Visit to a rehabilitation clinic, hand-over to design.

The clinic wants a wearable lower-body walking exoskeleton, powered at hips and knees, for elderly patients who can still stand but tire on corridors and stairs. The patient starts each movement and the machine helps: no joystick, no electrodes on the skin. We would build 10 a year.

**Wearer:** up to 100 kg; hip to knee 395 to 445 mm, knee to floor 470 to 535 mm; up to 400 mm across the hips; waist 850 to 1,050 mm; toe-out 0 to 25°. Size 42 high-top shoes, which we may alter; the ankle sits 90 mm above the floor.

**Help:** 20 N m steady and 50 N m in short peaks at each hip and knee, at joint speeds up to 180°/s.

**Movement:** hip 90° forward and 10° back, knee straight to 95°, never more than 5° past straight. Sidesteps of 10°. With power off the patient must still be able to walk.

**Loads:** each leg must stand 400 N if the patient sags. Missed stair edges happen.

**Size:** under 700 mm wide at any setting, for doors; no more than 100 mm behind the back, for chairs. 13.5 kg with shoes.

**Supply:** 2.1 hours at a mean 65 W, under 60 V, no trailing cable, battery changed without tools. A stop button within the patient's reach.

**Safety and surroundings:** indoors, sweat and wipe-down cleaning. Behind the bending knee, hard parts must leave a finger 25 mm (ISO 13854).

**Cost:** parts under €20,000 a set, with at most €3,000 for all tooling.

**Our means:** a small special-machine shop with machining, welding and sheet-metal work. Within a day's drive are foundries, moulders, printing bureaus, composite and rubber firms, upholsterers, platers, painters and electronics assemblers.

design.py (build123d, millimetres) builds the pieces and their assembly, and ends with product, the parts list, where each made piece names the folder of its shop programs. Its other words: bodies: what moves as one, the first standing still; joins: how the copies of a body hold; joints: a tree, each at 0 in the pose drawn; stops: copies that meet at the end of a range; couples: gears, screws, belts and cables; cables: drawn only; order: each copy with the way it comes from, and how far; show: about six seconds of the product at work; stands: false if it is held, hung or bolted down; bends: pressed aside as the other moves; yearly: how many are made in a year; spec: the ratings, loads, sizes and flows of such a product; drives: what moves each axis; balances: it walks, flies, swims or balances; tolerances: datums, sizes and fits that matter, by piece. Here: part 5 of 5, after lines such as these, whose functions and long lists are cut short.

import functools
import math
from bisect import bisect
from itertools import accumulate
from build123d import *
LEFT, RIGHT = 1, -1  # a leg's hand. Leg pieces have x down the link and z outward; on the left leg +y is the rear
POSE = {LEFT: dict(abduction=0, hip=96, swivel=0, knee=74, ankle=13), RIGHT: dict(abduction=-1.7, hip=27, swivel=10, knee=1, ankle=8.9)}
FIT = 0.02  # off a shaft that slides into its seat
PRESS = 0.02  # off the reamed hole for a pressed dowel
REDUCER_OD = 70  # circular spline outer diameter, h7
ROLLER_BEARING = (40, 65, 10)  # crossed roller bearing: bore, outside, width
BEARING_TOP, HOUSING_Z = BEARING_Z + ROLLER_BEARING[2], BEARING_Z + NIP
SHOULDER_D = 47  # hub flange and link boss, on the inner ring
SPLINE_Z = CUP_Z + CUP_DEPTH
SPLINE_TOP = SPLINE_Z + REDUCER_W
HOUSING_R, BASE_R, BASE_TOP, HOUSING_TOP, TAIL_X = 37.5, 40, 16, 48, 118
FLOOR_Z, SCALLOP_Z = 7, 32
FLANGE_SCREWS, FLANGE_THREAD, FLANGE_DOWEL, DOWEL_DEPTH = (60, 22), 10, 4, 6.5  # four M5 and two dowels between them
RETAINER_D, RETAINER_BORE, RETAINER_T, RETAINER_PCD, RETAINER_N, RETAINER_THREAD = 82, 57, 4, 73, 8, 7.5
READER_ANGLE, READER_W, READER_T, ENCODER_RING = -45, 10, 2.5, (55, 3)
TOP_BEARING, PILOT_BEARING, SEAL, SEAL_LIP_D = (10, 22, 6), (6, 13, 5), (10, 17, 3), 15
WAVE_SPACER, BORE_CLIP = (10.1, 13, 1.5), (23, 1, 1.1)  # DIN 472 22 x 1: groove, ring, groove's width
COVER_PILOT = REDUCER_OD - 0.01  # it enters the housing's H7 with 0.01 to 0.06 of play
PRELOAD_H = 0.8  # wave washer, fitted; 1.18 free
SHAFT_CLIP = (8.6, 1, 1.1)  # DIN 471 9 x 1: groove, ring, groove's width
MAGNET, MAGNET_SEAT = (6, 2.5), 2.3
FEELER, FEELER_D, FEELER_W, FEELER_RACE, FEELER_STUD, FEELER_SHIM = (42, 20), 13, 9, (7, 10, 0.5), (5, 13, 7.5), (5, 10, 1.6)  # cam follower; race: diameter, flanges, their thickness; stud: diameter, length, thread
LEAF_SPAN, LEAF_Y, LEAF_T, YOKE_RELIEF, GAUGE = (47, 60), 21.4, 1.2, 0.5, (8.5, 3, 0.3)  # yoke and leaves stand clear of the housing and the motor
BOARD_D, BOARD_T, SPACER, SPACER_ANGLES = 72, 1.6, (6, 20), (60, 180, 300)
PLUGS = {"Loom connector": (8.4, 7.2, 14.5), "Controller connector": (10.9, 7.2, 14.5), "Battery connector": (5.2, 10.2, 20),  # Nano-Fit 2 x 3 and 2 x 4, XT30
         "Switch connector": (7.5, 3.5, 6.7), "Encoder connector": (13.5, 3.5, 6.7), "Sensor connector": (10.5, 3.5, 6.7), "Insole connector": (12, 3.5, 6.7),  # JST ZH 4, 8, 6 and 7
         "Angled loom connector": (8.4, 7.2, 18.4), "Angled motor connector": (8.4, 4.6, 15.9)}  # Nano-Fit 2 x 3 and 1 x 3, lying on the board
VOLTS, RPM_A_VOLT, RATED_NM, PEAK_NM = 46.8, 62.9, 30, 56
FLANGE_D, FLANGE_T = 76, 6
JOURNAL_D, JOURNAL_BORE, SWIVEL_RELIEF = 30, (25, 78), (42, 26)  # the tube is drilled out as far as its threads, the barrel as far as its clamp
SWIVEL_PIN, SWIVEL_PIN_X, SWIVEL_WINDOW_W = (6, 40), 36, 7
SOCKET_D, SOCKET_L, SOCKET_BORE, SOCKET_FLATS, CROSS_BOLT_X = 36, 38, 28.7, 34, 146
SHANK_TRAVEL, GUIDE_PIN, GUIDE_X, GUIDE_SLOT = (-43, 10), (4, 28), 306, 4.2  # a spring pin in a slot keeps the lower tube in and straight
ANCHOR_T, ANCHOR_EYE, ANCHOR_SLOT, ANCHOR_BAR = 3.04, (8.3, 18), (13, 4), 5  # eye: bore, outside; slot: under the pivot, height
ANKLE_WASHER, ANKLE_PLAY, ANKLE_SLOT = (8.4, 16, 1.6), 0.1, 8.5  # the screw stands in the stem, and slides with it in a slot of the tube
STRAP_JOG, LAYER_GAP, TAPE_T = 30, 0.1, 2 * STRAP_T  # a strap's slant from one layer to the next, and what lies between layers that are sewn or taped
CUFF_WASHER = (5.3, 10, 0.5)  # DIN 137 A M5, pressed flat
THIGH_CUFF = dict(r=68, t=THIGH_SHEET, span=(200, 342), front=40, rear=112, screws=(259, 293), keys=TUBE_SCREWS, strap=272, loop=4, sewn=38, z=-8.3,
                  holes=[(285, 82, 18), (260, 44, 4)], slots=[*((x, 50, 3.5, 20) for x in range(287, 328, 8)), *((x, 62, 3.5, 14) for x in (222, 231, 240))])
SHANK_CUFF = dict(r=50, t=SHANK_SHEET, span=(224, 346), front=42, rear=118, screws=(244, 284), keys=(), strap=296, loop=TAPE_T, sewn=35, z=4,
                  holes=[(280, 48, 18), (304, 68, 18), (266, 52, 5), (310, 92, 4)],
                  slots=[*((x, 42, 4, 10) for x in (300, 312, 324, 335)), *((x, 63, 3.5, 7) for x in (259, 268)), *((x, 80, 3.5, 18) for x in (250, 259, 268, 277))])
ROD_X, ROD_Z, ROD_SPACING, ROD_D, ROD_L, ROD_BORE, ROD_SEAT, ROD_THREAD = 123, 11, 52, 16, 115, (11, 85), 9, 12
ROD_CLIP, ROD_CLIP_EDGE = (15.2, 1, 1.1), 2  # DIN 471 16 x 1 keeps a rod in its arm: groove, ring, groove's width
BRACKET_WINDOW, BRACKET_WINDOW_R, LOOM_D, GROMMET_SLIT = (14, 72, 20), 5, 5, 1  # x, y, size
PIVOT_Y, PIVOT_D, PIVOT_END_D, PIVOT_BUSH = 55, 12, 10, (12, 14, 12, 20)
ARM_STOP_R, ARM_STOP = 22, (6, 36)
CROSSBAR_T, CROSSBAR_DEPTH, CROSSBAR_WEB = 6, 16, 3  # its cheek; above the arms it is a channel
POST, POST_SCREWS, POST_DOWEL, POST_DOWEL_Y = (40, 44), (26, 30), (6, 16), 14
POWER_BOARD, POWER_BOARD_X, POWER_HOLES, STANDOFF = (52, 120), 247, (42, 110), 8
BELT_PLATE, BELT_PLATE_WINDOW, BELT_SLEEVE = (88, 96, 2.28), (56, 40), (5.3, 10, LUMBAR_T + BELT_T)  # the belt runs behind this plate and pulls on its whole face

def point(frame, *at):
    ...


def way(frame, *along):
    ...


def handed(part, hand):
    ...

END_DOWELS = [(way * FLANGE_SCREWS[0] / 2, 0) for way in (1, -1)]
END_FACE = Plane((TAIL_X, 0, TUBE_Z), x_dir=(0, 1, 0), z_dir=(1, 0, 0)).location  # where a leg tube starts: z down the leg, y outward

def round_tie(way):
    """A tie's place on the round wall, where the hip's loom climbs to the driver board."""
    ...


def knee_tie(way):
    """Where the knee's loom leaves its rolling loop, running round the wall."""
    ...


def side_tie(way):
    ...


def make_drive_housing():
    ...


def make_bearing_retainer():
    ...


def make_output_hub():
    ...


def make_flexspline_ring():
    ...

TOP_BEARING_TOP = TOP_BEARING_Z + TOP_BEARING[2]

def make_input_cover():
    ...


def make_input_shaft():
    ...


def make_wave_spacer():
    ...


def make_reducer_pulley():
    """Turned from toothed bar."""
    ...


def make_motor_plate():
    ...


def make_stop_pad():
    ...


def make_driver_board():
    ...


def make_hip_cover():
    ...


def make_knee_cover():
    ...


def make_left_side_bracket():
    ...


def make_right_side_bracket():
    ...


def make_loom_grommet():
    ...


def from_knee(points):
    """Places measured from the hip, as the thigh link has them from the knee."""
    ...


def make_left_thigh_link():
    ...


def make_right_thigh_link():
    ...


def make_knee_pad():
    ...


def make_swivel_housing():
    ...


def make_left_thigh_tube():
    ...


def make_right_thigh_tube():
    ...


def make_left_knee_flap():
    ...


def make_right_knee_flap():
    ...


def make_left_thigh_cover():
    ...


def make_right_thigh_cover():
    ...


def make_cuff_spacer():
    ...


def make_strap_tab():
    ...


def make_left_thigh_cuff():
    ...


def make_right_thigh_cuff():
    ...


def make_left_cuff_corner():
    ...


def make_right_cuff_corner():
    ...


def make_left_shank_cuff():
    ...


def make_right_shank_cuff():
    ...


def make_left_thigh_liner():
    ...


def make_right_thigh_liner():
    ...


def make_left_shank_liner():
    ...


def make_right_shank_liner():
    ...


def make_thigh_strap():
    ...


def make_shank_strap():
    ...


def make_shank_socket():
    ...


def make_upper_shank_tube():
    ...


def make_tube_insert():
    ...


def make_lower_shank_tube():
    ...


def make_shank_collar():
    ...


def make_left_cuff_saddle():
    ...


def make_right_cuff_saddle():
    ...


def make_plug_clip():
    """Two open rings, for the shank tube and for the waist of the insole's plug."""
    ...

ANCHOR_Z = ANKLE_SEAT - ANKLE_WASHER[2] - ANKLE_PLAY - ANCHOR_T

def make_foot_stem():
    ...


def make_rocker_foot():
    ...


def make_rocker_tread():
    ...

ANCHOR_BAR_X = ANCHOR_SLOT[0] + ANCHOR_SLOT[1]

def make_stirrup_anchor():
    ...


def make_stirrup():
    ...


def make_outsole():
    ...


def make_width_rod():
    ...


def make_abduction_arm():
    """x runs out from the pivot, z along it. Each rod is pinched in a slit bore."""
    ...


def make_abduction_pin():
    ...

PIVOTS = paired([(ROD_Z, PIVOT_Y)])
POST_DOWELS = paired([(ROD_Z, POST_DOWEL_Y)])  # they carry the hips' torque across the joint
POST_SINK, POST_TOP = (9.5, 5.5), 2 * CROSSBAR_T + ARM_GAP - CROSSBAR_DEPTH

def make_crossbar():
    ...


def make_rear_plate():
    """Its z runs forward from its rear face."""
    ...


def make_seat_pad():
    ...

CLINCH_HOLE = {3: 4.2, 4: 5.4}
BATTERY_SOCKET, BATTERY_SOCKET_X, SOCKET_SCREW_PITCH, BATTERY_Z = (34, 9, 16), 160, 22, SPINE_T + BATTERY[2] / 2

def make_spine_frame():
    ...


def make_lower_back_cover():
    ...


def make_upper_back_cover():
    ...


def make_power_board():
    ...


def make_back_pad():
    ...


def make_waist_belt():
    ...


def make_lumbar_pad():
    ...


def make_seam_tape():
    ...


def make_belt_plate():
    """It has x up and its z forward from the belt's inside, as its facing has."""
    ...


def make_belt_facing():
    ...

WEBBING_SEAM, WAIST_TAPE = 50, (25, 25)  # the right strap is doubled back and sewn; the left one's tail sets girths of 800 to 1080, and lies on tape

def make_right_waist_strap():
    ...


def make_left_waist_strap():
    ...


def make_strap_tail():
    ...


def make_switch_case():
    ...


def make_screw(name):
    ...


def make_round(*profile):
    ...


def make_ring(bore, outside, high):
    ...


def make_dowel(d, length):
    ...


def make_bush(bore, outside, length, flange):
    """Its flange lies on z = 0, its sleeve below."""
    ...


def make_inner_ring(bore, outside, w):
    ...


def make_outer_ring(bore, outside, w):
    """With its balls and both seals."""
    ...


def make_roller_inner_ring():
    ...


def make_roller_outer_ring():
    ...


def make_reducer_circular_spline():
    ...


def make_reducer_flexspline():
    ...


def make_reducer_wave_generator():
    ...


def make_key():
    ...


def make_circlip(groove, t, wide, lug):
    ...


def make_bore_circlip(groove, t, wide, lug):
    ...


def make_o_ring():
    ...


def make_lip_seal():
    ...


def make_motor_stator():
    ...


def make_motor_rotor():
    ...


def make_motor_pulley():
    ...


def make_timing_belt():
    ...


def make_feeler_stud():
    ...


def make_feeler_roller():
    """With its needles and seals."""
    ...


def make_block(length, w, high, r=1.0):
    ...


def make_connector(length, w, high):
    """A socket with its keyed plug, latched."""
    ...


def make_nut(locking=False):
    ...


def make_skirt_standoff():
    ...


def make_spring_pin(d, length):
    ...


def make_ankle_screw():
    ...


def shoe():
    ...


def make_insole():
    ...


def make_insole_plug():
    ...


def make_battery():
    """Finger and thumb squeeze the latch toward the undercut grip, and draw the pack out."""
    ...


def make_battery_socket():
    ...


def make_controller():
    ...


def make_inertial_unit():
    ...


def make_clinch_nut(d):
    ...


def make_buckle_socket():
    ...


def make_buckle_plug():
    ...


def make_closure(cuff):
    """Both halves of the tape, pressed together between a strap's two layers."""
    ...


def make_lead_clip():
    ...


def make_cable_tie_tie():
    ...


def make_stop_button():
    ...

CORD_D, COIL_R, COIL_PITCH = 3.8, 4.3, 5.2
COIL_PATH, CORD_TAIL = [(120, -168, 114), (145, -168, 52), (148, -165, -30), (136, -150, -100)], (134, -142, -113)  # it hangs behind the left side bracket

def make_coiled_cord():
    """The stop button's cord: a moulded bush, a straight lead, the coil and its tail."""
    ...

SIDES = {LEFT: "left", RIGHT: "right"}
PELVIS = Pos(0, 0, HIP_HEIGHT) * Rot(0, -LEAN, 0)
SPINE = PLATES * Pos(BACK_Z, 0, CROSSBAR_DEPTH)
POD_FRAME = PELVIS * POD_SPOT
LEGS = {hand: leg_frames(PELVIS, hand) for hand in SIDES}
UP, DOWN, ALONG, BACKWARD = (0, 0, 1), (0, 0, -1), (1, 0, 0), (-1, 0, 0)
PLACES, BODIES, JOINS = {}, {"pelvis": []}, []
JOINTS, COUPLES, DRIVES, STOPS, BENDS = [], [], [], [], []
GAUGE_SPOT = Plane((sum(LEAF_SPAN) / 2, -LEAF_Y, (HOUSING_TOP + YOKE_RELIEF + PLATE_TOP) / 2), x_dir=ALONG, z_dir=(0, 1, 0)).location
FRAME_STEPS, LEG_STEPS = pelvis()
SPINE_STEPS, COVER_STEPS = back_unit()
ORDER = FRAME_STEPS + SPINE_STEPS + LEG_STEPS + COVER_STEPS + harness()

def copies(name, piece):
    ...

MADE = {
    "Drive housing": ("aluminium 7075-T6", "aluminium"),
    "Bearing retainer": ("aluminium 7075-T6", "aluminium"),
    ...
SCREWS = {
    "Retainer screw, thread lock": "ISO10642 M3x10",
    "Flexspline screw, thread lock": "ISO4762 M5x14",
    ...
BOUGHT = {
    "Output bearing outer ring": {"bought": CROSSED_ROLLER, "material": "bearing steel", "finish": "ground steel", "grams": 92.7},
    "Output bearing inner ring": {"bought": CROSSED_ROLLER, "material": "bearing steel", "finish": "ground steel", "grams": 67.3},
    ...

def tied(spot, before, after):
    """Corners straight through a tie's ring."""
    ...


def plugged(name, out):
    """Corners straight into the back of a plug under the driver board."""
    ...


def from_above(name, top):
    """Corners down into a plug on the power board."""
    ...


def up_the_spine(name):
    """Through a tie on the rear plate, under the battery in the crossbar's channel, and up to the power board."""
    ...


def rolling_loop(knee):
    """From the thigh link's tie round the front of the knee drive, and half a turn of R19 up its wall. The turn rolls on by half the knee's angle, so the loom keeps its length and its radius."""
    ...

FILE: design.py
WAYS = dict(
    phases=[(79, 30, 42), (75, 43, 43), (48, 44, 50), (27, 37, 60), *plugged("motor", 4)],
    motor_encoder=[(79, -30, 42), (75, -42, 43), (45, -42, 54), (14, -41, 54), *plugged("motor sensor", 9)],
    belt_gauge=[*(point(GAUGE_SPOT, 0, -up, 0.9) for up in (0, 9)), (46, -40, 59), (10, -40, 57), *plugged("motor sensor", 7)],
    joint_encoder=[(29, -29, 2.3), (41, -30.5, 2.3), (41, -30.5, 58), (22, -38, 58), (0, -42, 56), *plugged("joint sensor", 9)],
    window=[(45, 76, -42), (14, 72, -28), (14, 72, -8), (14, 72, -2)],
    left_slack=[(14, 72, 37), (39, 64, 29)],
    right_slack=[(14, 72, 12), (55, 67, 21), (50, 30, 19), (32, 34, 14)],
    left_climb=[(-34, 50, 14), *tied(round_tie(LEFT), 20, -5)],
    right_climb=[(6, 44, 13), *tied(round_tie(LEFT), 20, -5)],
    knee_tie=[*tied(knee_tie(LEFT), -2, 4.5)[::2], (-33.5, 34, 39.5), (-19, 45, 38), (-7.5, 43.5, 68.5)],
    out_of_hip=[(0, -44, 47), (14, -44, 43), *tied(side_tie(-LEFT), 20, -72)],
    thigh=[(196, -39, 12), (317, -37.4, 4.5), (317, -33.6, 34), (262, -30.5, 35), (262, -31.5, 5), (338, -33.6, 6.3)],
    left_sole=[*plugged("sole sensor", 10)[::-1], (-12, -44, 48), (20, -45, 39), (110, -44, 28), (130, -43, 24), (146, -26, 24), (158, -26, 24)],
    right_sole=[*plugged("sole sensor", 10)[::-1], (-2, -42, 53), (22, -44, 40), (125, -44, 38), (134, -20, 50), (143, 26, 52), (139, 26, 24), (158, 26, 24)],
    shank=[(224, -26, 24), (240, -26, 24), (243, -14, 44), (241, 16, 43), (238, 56, 16), (238, 90.1, -18), (238, 92.6, -42), (238, 94.9, -72), (250, 74, -100), (360, 72, -104), (360, 98, -64), (358, 86, -26), (358, 68, -25)],
    shoe=[(-45, 26, 128), (-47, 27, 100), (-72, 22, 44), (-76, 16, 27)],
    battery=[(BATTERY_SOCKET_X + BATTERY_SOCKET[0] / 2, -62, BATTERY_Z), (205, -62, BATTERY_Z), (235, -54, 42), *from_above("battery", 42)],
    controller=[*from_above("controller", 38)[::-1], (284, 0, 38), (284, 0, 20.6)],
    inertial=[(430, 0, 15), (442, 0, 15)],
    switch=[(-16, 0, 10), (-6, 0, 10), (16, 0, 5), (27.5, 0, 5)],
    switch_return=[CORD_TAIL, (127, -132, -142), (130, -98, -112), (156, -50, -88), (156.5, -11.5, -76), (156.5, -11.5, -44)],
)


def flipped(corners, hand):
    return [(x, hand * y, z) for x, y, z in corners]


def stretch(body, frame, corners):
    """Points and directions along corners, each bend as wide as its neighbours allow."""
    spots = [Vector(point(frame, *c)) for c in corners]
    runs = [b - a for a, b in zip(spots, spots[1:])]
    ways = [run.normalized() for run in runs]
    bends = [0, *(math.tan(math.radians(a.get_angle(b)) / 2) + 1e-6 for a, b in zip(ways, ways[1:])), 0]
    marks = [(spots[0], ways[0])]
    for k in range(1, len(runs)):
        reach = bends[k] * min(runs[i].length / (bends[i] + bends[i + 1]) for i in (k - 1, k))
        crown = (ways[k] - ways[k - 1]) * (reach / 2 / (1 + math.hypot(1, bends[k])) * math.hypot(1, bends[k]))
        marks += [(spots[k] - ways[k - 1] * reach, ways[k - 1]), *[(spots[k] + crown, ways[k - 1] + ways[k])] * (bends[k] > 0.4), (spots[k] + ways[k] * reach, ways[k])]
    marks.append((spots[-1], ways[-1]))
    kept = [mark for mark, then in zip(marks, [*marks[1:], None]) if not then or (then[0] - mark[0]).length > 1]
    return [[body, [round(v, 3) for v in spot], [round(v, 4) for v in along.normalized()]] for spot, along in kept]


def cable(d, *stretches):
    return {"d": d, "finish": "black rubber", "through": [mark for s in stretches for mark in stretch(*s)]}


def leg_cables(hand):
    side, f, mirrored = SIDES[hand], LEGS[hand], lambda name: flipped(WAYS[name], hand)
    arm, hip, thigh, shank_, foot = (f"{side} {body}" for body in ("pelvis arm", "hip drive", "thigh", "shank", "foot"))
    slack, climb = mirrored(f"{side}_slack"), mirrored(f"{side}_climb")
    rear, front = ("inlet", "outlet")[::hand]  # the two sockets are alike, and a loom takes the nearer
    loom = [cable(LOOM_D, ("pelvis", SPINE, up_the_spine(side)[::-1]), (arm, f["bracket"], mirrored("window") + slack), (hip, f["hip"], climb + plugged(rear, 22))),
            cable(4.5, (hip, f["hip"], plugged(front, 9)[::-1] + mirrored("out_of_hip")), (thigh, f["link"], flipped(from_knee(WAYS["thigh"]) + rolling_loop(POSE[hand]["knee"]), hand)),
                  (shank_, f["knee"], mirrored("knee_tie") + plugged(rear, 3.5)))]
    inside = [cable(d, (body, frame, WAYS[name])) for body, frame in ((hip, f["hip"]), (shank_, f["knee"])) for name, d in (("phases", 3.5), ("motor_encoder", 2.5), ("belt_gauge", 1.2), ("joint_encoder", 2.2))]
    sole = [cable(2.5, (shank_, f["knee"], WAYS[f"{side}_sole"])), cable(3, (shank_, f["knee"], mirrored("shank")), (foot, f["shoe"], mirrored("shoe")))]
    return loom + inside + sole


# Rails
#   46.8 V, 20 A: battery with its on/off button, its socket, two 1.5 mm2 leads, the XT30 plug, then the 15 A fuse on the power board.
#   46.8 V drive rail, 15 A: switched on the power board by MOSFETs whose gate the stop button feeds, softly on, and off within 0.1 ms.
#     Braking charges the pack, which is full at 53.3 V. Over 55.7 V, which no 13-cell charger reaches, a clamp puts it into two resistors beside the vents.
#     While the clamp conducts, sound or failed, two transistors hold the rail's switch off, so the pack can't feed them; a 115 C thermal fuse lies between them, in series.
#     A thermistor watches them, and over 90 C the controller has the drives brake in their windings.
#     One loom a leg (4 x 0.5 mm2 on paired poles, and a CAN pair) feeds the hip's driver board, and a second (4 x 0.34 mm2 and the pair) goes on to the knee's.
#     Looms are made up on the bench: their plugs pass every opening, and screwed ties hold them.
#     The controller holds the four drives together under 15 A. A spare turn in each thigh cover serves the thigh's length, and a rolling loop between two ties the knee's range.
#   12 V, 1 A: converter on the power board, ahead of the stop switch, for the controller; the controller gives the inertial unit 5 V.
#   12 V and 3.3 V on each driver board: gate driver; processor, CAN transceiver, encoders and insole.
# Loads and inputs
#   Each motor (4.6 A, 8.3 A at peak): three-phase bridge on its driver board, by the phase lead; its encoder by the motor encoder lead.
#     A drive slows its joint over the 20 degrees before each stop pad, which takes 24 N m from full speed.
#     Without power a joint is free up to 45 degrees a second. Then its motor feeds the driver board, whose pull-ups short the windings:
#     100 N m turns it at 50 degrees a second, and leg and rotor bring 0.4 J to the pad.
#   Each belt: its deflection is the wearer's intent. The foil bridge on a leaf that bears the feelers' yoke gives 6 microstrain for 1 N m at the joint, whatever the teeth's play or the belt's preload;
#     its lead shares the motor encoder's plug, and an amplifier on the driver board makes that 11 counts. The controller offsets the reducer's friction, and takes the zero at each rest.
#   Each reducer pulley: magnet 0.7 under the encoder chip on the driver board's underside. Its angle less the motor's shows a belt that has jumped or broken.
#   Each joint: ring and read head, by the joint encoder lead. Each insole: the knee's driver board, by the sole lead and its plug at the shank.
#     From its clip to the shoe that lead hangs in a bow of 270 behind the calf, of which the longest shank at the ankle's end needs 215.
#   Stop button: power board, by the switch cord. One contact cuts the drive rail; the other tells the controller, which stays on and shuts the bridges. There are no brakes and no fans.
SWITCH_CORD = [cable(2.6, ("pelvis", POD_FRAME, WAYS["switch"])), cable(CORD_D, ("pelvis", PELVIS, WAYS["switch_return"]), ("pelvis", SPINE, up_the_spine("switch")))]
CABLES = [*leg_cables(LEFT), *leg_cables(RIGHT),
          *(cable(2.6, ("pelvis", SPINE, [(x + way * 2.5 * (k > 2), y + way * 1.5 * (k < 4), z) for k, (x, y, z) in enumerate(WAYS["battery"])])) for way in (1, -1)), cable(3.2, ("pelvis", SPINE, WAYS["controller"])), cable(3, ("pelvis", SPINE, WAYS["inertial"])), *SWITCH_CORD]


if __name__ == "__main__":
    assembly = Compound(children=[
        *copies("Drive housing", make_drive_housing()),  # Drive housing
        *copies("Bearing retainer", make_bearing_retainer()),  # Bearing retainer
        *copies("Output hub", make_output_hub()),  # Output hub
        *copies("Flexspline ring", make_flexspline_ring()),  # Flexspline ring
        *copies("Input cover", make_input_cover()),  # Input cover
        *copies("Input shaft", make_input_shaft()),  # Input shaft
        *copies("Wave spacer", make_wave_spacer()),  # Wave spacer
        *copies("Reducer pulley", make_reducer_pulley()),  # Reducer pulley
        *copies("Motor plate", make_motor_plate()),  # Motor plate
        *copies("Stop pad", make_stop_pad()),  # Stop pad
        *copies("Driver board", make_driver_board()),  # Driver board
        *copies("Hip cover", make_hip_cover()),  # Hip cover
        *copies("Knee cover", make_knee_cover()),  # Knee cover
        *copies("Knee pad", make_knee_pad()),  # Knee pad
        *copies("Loom grommet", make_loom_grommet()),  # Loom grommet
        *copies("Left side bracket", make_left_side_bracket()),  # Left side bracket
        *copies("Right side bracket", make_right_side_bracket()),  # Right side bracket
        *copies("Left thigh link", make_left_thigh_link()),  # Left thigh link
        *copies("Right thigh link", make_right_thigh_link()),  # Right thigh link
        *copies("Left thigh tube", make_left_thigh_tube()),  # Left thigh tube
        *copies("Right thigh tube", make_right_thigh_tube()),  # Right thigh tube
        *copies("Left thigh cover", make_left_thigh_cover()),  # Left thigh cover
        *copies("Right thigh cover", make_right_thigh_cover()),  # Right thigh cover
        *copies("Left knee flap", make_left_knee_flap()),  # Left knee flap
        *copies("Right knee flap", make_right_knee_flap()),  # Right knee flap
        *copies("Left thigh cuff", make_left_thigh_cuff()),  # Left thigh cuff
        *copies("Right thigh cuff", make_right_thigh_cuff()),  # Right thigh cuff
        *copies("Left cuff corner", make_left_cuff_corner()),  # Left cuff corner
        *copies("Right cuff corner", make_right_cuff_corner()),  # Right cuff corner
        *copies("Left shank cuff", make_left_shank_cuff()),  # Left shank cuff
        *copies("Right shank cuff", make_right_shank_cuff()),  # Right shank cuff
        *copies("Left thigh liner", make_left_thigh_liner()),  # Left thigh liner
        *copies("Right thigh liner", make_right_thigh_liner()),  # Right thigh liner
        *copies("Left shank liner", make_left_shank_liner()),  # Left shank liner
        *copies("Right shank liner", make_right_shank_liner()),  # Right shank liner
        *copies("Swivel housing", make_swivel_housing()),  # Swivel housing
        *copies("Tube insert", make_tube_insert()),  # Tube insert
        *copies("Cuff spacer", make_cuff_spacer()),  # Cuff spacer
        *copies("Thigh strap", make_thigh_strap()),  # Thigh strap
        *copies("Shank strap", make_shank_strap()),  # Shank strap
        *copies("Shank socket", make_shank_socket()),  # Shank socket
        *copies("Upper shank tube", make_upper_shank_tube()),  # Upper shank tube
        *copies("Lower shank tube", make_lower_shank_tube()),  # Lower shank tube
        *copies("Shank collar", make_shank_collar()),  # Shank collar
        *copies("Left cuff saddle", make_left_cuff_saddle()),  # Left cuff saddle
        *copies("Right cuff saddle", make_right_cuff_saddle()),  # Right cuff saddle
        *copies("Plug clip", make_plug_clip()),  # Plug clip
        *copies("Foot stem", make_foot_stem()),  # Foot stem
        *copies("Rocker foot", make_rocker_foot()),  # Rocker foot
        *copies("Rocker tread", make_rocker_tread()),  # Rocker tread
        *copies("Outsole", make_outsole()),  # Outsole
        *copies("Stirrup", make_stirrup()),  # Stirrup
        *copies("Stirrup anchor", make_stirrup_anchor()),  # Stirrup anchor
        *copies("Width rod", make_width_rod()),  # Width rod
        *copies("Abduction arm", make_abduction_arm()),  # Abduction arm
        *copies("Abduction pin", make_abduction_pin()),  # Abduction pin
        *copies("Crossbar", make_crossbar()),  # Crossbar
        *copies("Rear plate", make_rear_plate()),  # Rear plate
        *copies("Seat pad", make_seat_pad()),  # Seat pad
        *copies("Spine frame", make_spine_frame()),  # Spine frame
        *copies("Lower back cover", make_lower_back_cover()),  # Lower back cover
        *copies("Upper back cover", make_upper_back_cover()),  # Upper back cover
        *copies("Power board", make_power_board()),  # Power board
        *copies("Back pad", make_back_pad()),  # Back pad
        *copies("Waist belt", make_waist_belt()),  # Waist belt
        *copies("Lumbar pad", make_lumbar_pad()),  # Lumbar pad
        *copies("Seam tape", make_seam_tape()),  # Seam tape
        *copies("Belt plate", make_belt_plate()),  # Belt plate
        *copies("Belt facing", make_belt_facing()),  # Belt facing
        *copies("Left waist strap", make_left_waist_strap()),  # Left waist strap
        *copies("Right waist strap", make_right_waist_strap()),  # Right waist strap
        *copies("Strap tail", make_strap_tail()),  # Strap tail
        *copies("Switch case", make_switch_case()),  # Switch case
        *copies("Strap tab", make_strap_tab()),  # Strap tab
        *copies("Output bearing outer ring", make_roller_outer_ring()),  # Output bearing outer ring
        *copies("Output bearing inner ring", make_roller_inner_ring()),  # Output bearing inner ring
        *copies("Circular spline", make_reducer_circular_spline()),  # Circular spline
        *copies("Flexspline", make_reducer_flexspline()),  # Flexspline
        *copies("Wave generator", make_reducer_wave_generator()),  # Wave generator
        *copies("Pilot bearing outer ring", make_outer_ring(*PILOT_BEARING)),  # Pilot bearing outer ring
        *copies("Pilot bearing inner ring", make_inner_ring(*PILOT_BEARING)),  # Pilot bearing inner ring
        *copies("Input bearing outer ring", make_outer_ring(*TOP_BEARING)),  # Input bearing outer ring
        *copies("Input bearing inner ring", make_inner_ring(*TOP_BEARING)),  # Input bearing inner ring
        *copies("Motor stator", make_motor_stator()),  # Motor stator
        *copies("Motor rotor", make_motor_rotor()),  # Motor rotor
        *copies("Motor pulley", make_motor_pulley()),  # Motor pulley
        *copies("Timing belt", make_timing_belt()),  # Timing belt
        *copies("Feeler stud", make_feeler_stud()),  # Feeler stud
        *copies("Feeler roller", make_feeler_roller()),  # Feeler roller
        *copies("Feeler shim", make_ring(*FEELER_SHIM)),  # Feeler shim
        *copies("Feeler nut, thread lock", make_nut()),  # Feeler nut, thread lock
        *copies("Belt gauge", make_block(*GAUGE, r=0.3)),  # Belt gauge
        *copies("Shaft key", make_key()),  # Shaft key
        *copies("Shaft circlip", make_circlip(*SHAFT_CLIP[:2], 1.7, 3)),  # Shaft circlip

        *copies("Input circlip", make_bore_circlip(*BORE_CLIP[:2], 2.5, 4.2)),  # Input circlip
        *copies("Preload washer", make_ring(10, 12.6, PRELOAD_H)),  # Preload washer
        *copies("Reducer O-ring", make_o_ring()),  # Reducer O-ring
        *copies("Input seal", make_lip_seal()),  # Input seal
        *copies("Encoder magnet", make_dowel(*MAGNET)),  # Encoder magnet
        *copies("Output encoder ring", make_ring(SHOULDER_D + 0.1, *ENCODER_RING)),  # Output encoder ring
        *copies("Output encoder reader", make_block((RETAINER_D - RETAINER_BORE) / 2, READER_W - 0.2, READER_T)),  # Output encoder reader
        *copies("Loom connector", make_connector(*PLUGS["Loom connector"])),  # Loom connector
        *copies("Controller connector", make_connector(*PLUGS["Controller connector"])),  # Controller connector
        *copies("Battery connector", make_connector(*PLUGS["Battery connector"])),  # Battery connector
        *copies("Switch connector", make_connector(*PLUGS["Switch connector"])),  # Switch connector
        *copies("Encoder connector", make_connector(*PLUGS["Encoder connector"])),  # Encoder connector
        *copies("Sensor connector", make_connector(*PLUGS["Sensor connector"])),  # Sensor connector
        *copies("Insole connector", make_connector(*PLUGS["Insole connector"])),  # Insole connector
        *copies("Angled loom connector", make_connector(*PLUGS["Angled loom connector"])),  # Angled loom connector
        *copies("Angled motor connector", make_connector(*PLUGS["Angled motor connector"])),  # Angled motor connector
        *copies("Board spacer", make_ring(3.2, *SPACER)),  # Board spacer
        *copies("Skirt post", make_skirt_standoff()),  # Skirt post
        *copies("Flange dowel", make_dowel(FLANGE_DOWEL, 12)),  # Flange dowel
        *copies("Swivel stop pin", make_dowel(*SWIVEL_PIN)),  # Swivel stop pin
        *copies("Abduction stop pin", make_dowel(*ARM_STOP)),  # Abduction stop pin
        *copies("Abduction bush", make_bush(*PIVOT_BUSH)),  # Abduction bush
        *copies("Post dowel", make_dowel(*POST_DOWEL)),  # Post dowel
        *copies("Rod circlip", make_circlip(*ROD_CLIP[:2], 2.2, 3.7)),  # Rod circlip
        *copies("Shank spring pin", make_spring_pin(*GUIDE_PIN)),  # Shank spring pin
        *copies("Ankle screw, thread lock", make_ankle_screw()),  # Ankle screw, thread lock
        *copies("Ankle washer", make_ring(*ANKLE_WASHER)),  # Ankle washer
        *copies("Cross nut", make_nut(locking=True)),  # Cross nut
        *copies("Left shoe", handed(shoe(), LEFT)),  # Left shoe
        *copies("Right shoe", handed(shoe(), RIGHT)),  # Right shoe
        *copies("Sensor insole", make_insole()),  # Sensor insole
        *copies("Insole plug", make_insole_plug()),  # Insole plug
        *copies("Thigh closure", make_closure(THIGH_CUFF)),  # Thigh closure
        *copies("Shank closure", make_closure(SHANK_CUFF)),  # Shank closure
        *copies("Loom tie", make_cable_tie_tie()),  # Loom tie
        *copies("Lead clip", make_lead_clip()),  # Lead clip
        *copies("Waist buckle", make_buckle_socket()),  # Waist buckle
        *copies("Waist buckle plug", make_buckle_plug()),  # Waist buckle plug
        *copies("Waist closure", make_block(*WAIST_TAPE, TAPE_T)),  # Waist closure
        *copies("Cuff spring washer", make_ring(*CUFF_WASHER)),  # Cuff spring washer
        *copies("Belt sleeve", make_ring(*BELT_SLEEVE)),  # Belt sleeve
        *copies("Switch washer", make_ring(3.2, 9, 0.8)),  # Switch washer
        *copies("Switch screw", make_round((0, -9.5), (2.9, -9.5, 1.1), (2.9, 0), (5.5, 0), (5.5, 2.4, 1), (0, 2.4))),  # Switch screw
        *copies("Stop button", make_stop_button()),  # Stop button
        *copies("Coiled cord", make_coiled_cord()),  # Coiled cord
        *copies("Cover clinch nut", make_clinch_nut(4)),  # Cover clinch nut
        *copies("Board standoff", make_round((3, 0), (CLINCH_HOLE[3], 0), (CLINCH_HOLE[3], STANDOFF), (3, STANDOFF))),  # Board standoff
        *copies("Battery", make_battery()),  # Battery
        *copies("Battery socket", make_battery_socket()),  # Battery socket
        *copies("Controller", make_controller()),  # Controller
        *copies("Inertial unit", make_inertial_unit()),  # Inertial unit
        *copies("Retainer screw, thread lock", make_screw(SCREWS["Retainer screw, thread lock"])),  # Retainer screw, thread lock
        *copies("Flexspline screw, thread lock", make_screw(SCREWS["Flexspline screw, thread lock"])),  # Flexspline screw, thread lock
        *copies("Spline screw", make_screw(SCREWS["Spline screw"])),  # Spline screw
        *copies("Motor screw, thread lock", make_screw(SCREWS["Motor screw, thread lock"])),  # Motor screw, thread lock
        *copies("Pinion set screw, thread lock", make_screw(SCREWS["Pinion set screw, thread lock"])),  # Pinion set screw, thread lock
        *copies("Pulley set screw, thread lock", make_screw(SCREWS["Pulley set screw, thread lock"])),  # Pulley set screw, thread lock
        *copies("Plate screw", make_screw(SCREWS["Plate screw"])),  # Plate screw
        *copies("Driver screw", make_screw(SCREWS["Driver screw"])),  # Driver screw
        *copies("Output screw, thread lock", make_screw(SCREWS["Output screw, thread lock"])),  # Output screw, thread lock
        *copies("Face screw", make_screw(SCREWS["Face screw"])),  # Face screw
        *copies("Skirt screw", make_screw(SCREWS["Skirt screw"])),  # Skirt screw
        *copies("Flange screw", make_screw(SCREWS["Flange screw"])),  # Flange screw
        *copies("Swivel clamp screw", make_screw(SCREWS["Swivel clamp screw"])),  # Swivel clamp screw
        *copies("Tie screw", make_screw(SCREWS["Tie screw"])),  # Tie screw
        *copies("Tube screw", make_screw(SCREWS["Tube screw"])),  # Tube screw
        *copies("Thigh cuff screw", make_screw(SCREWS["Thigh cuff screw"])),  # Thigh cuff screw
        *copies("Shank cuff screw", make_screw(SCREWS["Shank cuff screw"])),  # Shank cuff screw
        *copies("Thigh cover screw", make_screw(SCREWS["Thigh cover screw"])),  # Thigh cover screw
        *copies("Cross bolt", make_screw(SCREWS["Cross bolt"])),  # Cross bolt
        *copies("Collar screw", make_screw(SCREWS["Collar screw"])),  # Collar screw
        *copies("Foot lock screw, thread lock", make_screw(SCREWS["Foot lock screw, thread lock"])),  # Foot lock screw, thread lock
        *copies("Saddle screw, thread lock", make_screw(SCREWS["Saddle screw, thread lock"])),  # Saddle screw, thread lock
        *copies("Rod screw, thread lock", make_screw(SCREWS["Rod screw, thread lock"])),  # Rod screw, thread lock
        *copies("Width clamp screw", make_screw(SCREWS["Width clamp screw"])),  # Width clamp screw
        *copies("Rear plate screw, thread lock", make_screw(SCREWS["Rear plate screw, thread lock"])),  # Rear plate screw, thread lock
        *copies("Spine screw, thread lock", make_screw(SCREWS["Spine screw, thread lock"])),  # Spine screw, thread lock
        *copies("Board screw", make_screw(SCREWS["Board screw"])),  # Board screw
        *copies("Back cover screw", make_screw(SCREWS["Back cover screw"])),  # Back cover screw
        *copies("Battery socket screw", make_screw(SCREWS["Battery socket screw"])),  # Battery socket screw
        *copies("Belt screw, thread lock", make_screw(SCREWS["Belt screw, thread lock"])),  # Belt screw, thread lock
    ])


def stride(lead, lift):
    angles = {LEFT: dict(hip=96, knee=74) if lead == LEFT else dict(hip=27, knee=1), RIGHT: dict(hip=96, knee=74) if lead == RIGHT else dict(hip=27, knee=1)}
    if lift:
        angles = {lead: dict(hip=85, knee=100), -lead: dict(hip=52, knee=22)}
    return {f"{SIDES[hand]} {joint}": a - POSE[hand][joint] for hand, joints in angles.items() for joint, a in joints.items()}


DOWEL_POSITION = 0.02
TOLERANCES = {
    "Drive housing": {"general": "ISO 2768-mK", "datums": [[0, BASE_R - 2, HOUSING_Z], [0, ROLLER_BEARING[1] / 2, BEARING_TOP - 2], [TAIL_X, 0, FLOOR_Z]],
                      "features": [{"at": [0, REDUCER_OD / 2, SPLINE_Z + 2], "size": "H7", "position": 0.02},
                                   *({"at": point(END_FACE, x, y, -2), "d": FLANGE_DOWEL - PRESS, "position": DOWEL_POSITION} for x, y in END_DOWELS)]},
    "Input cover": {"general": "ISO 2768-mK", "datums": [[0, REDUCER_OD / 2 - 2, SPLINE_TOP], [0, TOP_BEARING[1] / 2, TOP_BEARING_TOP - 2]],
                    "features": [{"at": [0, COVER_PILOT / 2, SPLINE_TOP + 2], "size": [-0.02, 0], "position": 0.02}]},
    **{name: {"general": "ISO 2768-mK", "datums": [[FLANGE_D / 2 - 2, 0, 0], [0, bore / 2, FLANGE_T + 2]],
              "features": [{"at": [x, y, 2], "d": FLANGE_DOWEL + FIT, "position": DOWEL_POSITION} for x, y in END_DOWELS]} for name, bore in (("Swivel housing", SWIVEL_RELIEF[0]), ("Shank socket", SOCKET_BORE))},
    **{name: {"general": "ISO 2768-mK", "datums": [[ROD_Z + 8, 0, top], *([x, y + d / 2, top - 3] for x, y in POST_DOWELS)],
              "features": [*({"at": [x, y, top - 3], "d": d, "position": DOWEL_POSITION} for x, y in POST_DOWELS), *({"at": [x, y, 3], "d": PIVOT_END_D, "position": DOWEL_POSITION} for x, y in PIVOTS)]}
       for name, top, d in (("Crossbar", CROSSBAR_DEPTH, POST_DOWEL[0] - PRESS), ("Rear plate", POST_TOP, POST_DOWEL[0] + FIT))},
}

LEG_N, BACK_N, BELT_N = 400, 320, 750  # what a leg holds up of a sinking wearer, and what the drives' peak puts on the back pad and the belt
CUFF_N = {"thigh": 700, "shank": 210}  # with both drives of a straight leg at their peak
STIRRUP_N = 500  # half the wearer, when the rocker stands on a stair and the side of the shoe misses it
LOADS = [*({"joint": f"{side} {joint}", "newton_metres": PEAK_NM} for side in SIDES.values() for joint in ("hip", "knee")),
         *({"on": f"Rocker foot-{k}", "newtons": LEG_N, "way": way(LEGS[hand]["knee"], *BACKWARD)} for k, hand in enumerate(SIDES, 1)),
         *({"on": f"Stirrup anchor-{k}", "newtons": STIRRUP_N, "way": way(LEGS[hand]["foot"], *ALONG), "at": point(LEGS[hand]["foot"], ANCHOR_BAR_X, 0, ANCHOR_Z + ANCHOR_T / 2)} for k, hand in enumerate(SIDES, 1)),
         *({"on": f"{side.title()} {limb} cuff-1", "newtons": CUFF_N[limb], "way": way(LEGS[hand][frame], 0, hand, 0)} for hand, side in SIDES.items() for limb, frame in (("thigh", "thigh"), ("shank", "knee"))),
         {"on": "Back pad-1", "newtons": BACK_N, "way": way(SPINE, *UP)}, {"on": "Belt plate-1", "newtons": BELT_N, "way": way(SPINE, *DOWN)}]

product = {
    "name": "Wearable lower-body walking exoskeleton",
    "yearly": 10,
    "pieces": {**{name: {"folder": name.lower().replace(" ", "_"), "material": material, "finish": finish} for name, (material, finish) in MADE.items()},
               **BOUGHT, **{name: {"bought": size} for name, size in SCREWS.items()}},
    "bodies": BODIES,
    "joins": JOINS,
    "joints": JOINTS,
    "stops": STOPS,
    "bends": BENDS,
    "couples": COUPLES,
    "drives": DRIVES,
    "cables": CABLES,
    "order": ORDER,
    "tolerances": TOLERANCES,
    "balances": True,
    "stands": False,
    "show": [{"move": stride(RIGHT, 1), "seconds": 1.5}, {"move": stride(RIGHT, 0), "seconds": 1.5}, {"move": stride(LEFT, 1), "seconds": 1.5}, {"move": stride(LEFT, 0), "seconds": 1.5}],
    "spec": {"grams": 13500,
             "volts": VOLTS, "watts": 65, "run_hours": 2.1, "loads": LOADS},
}
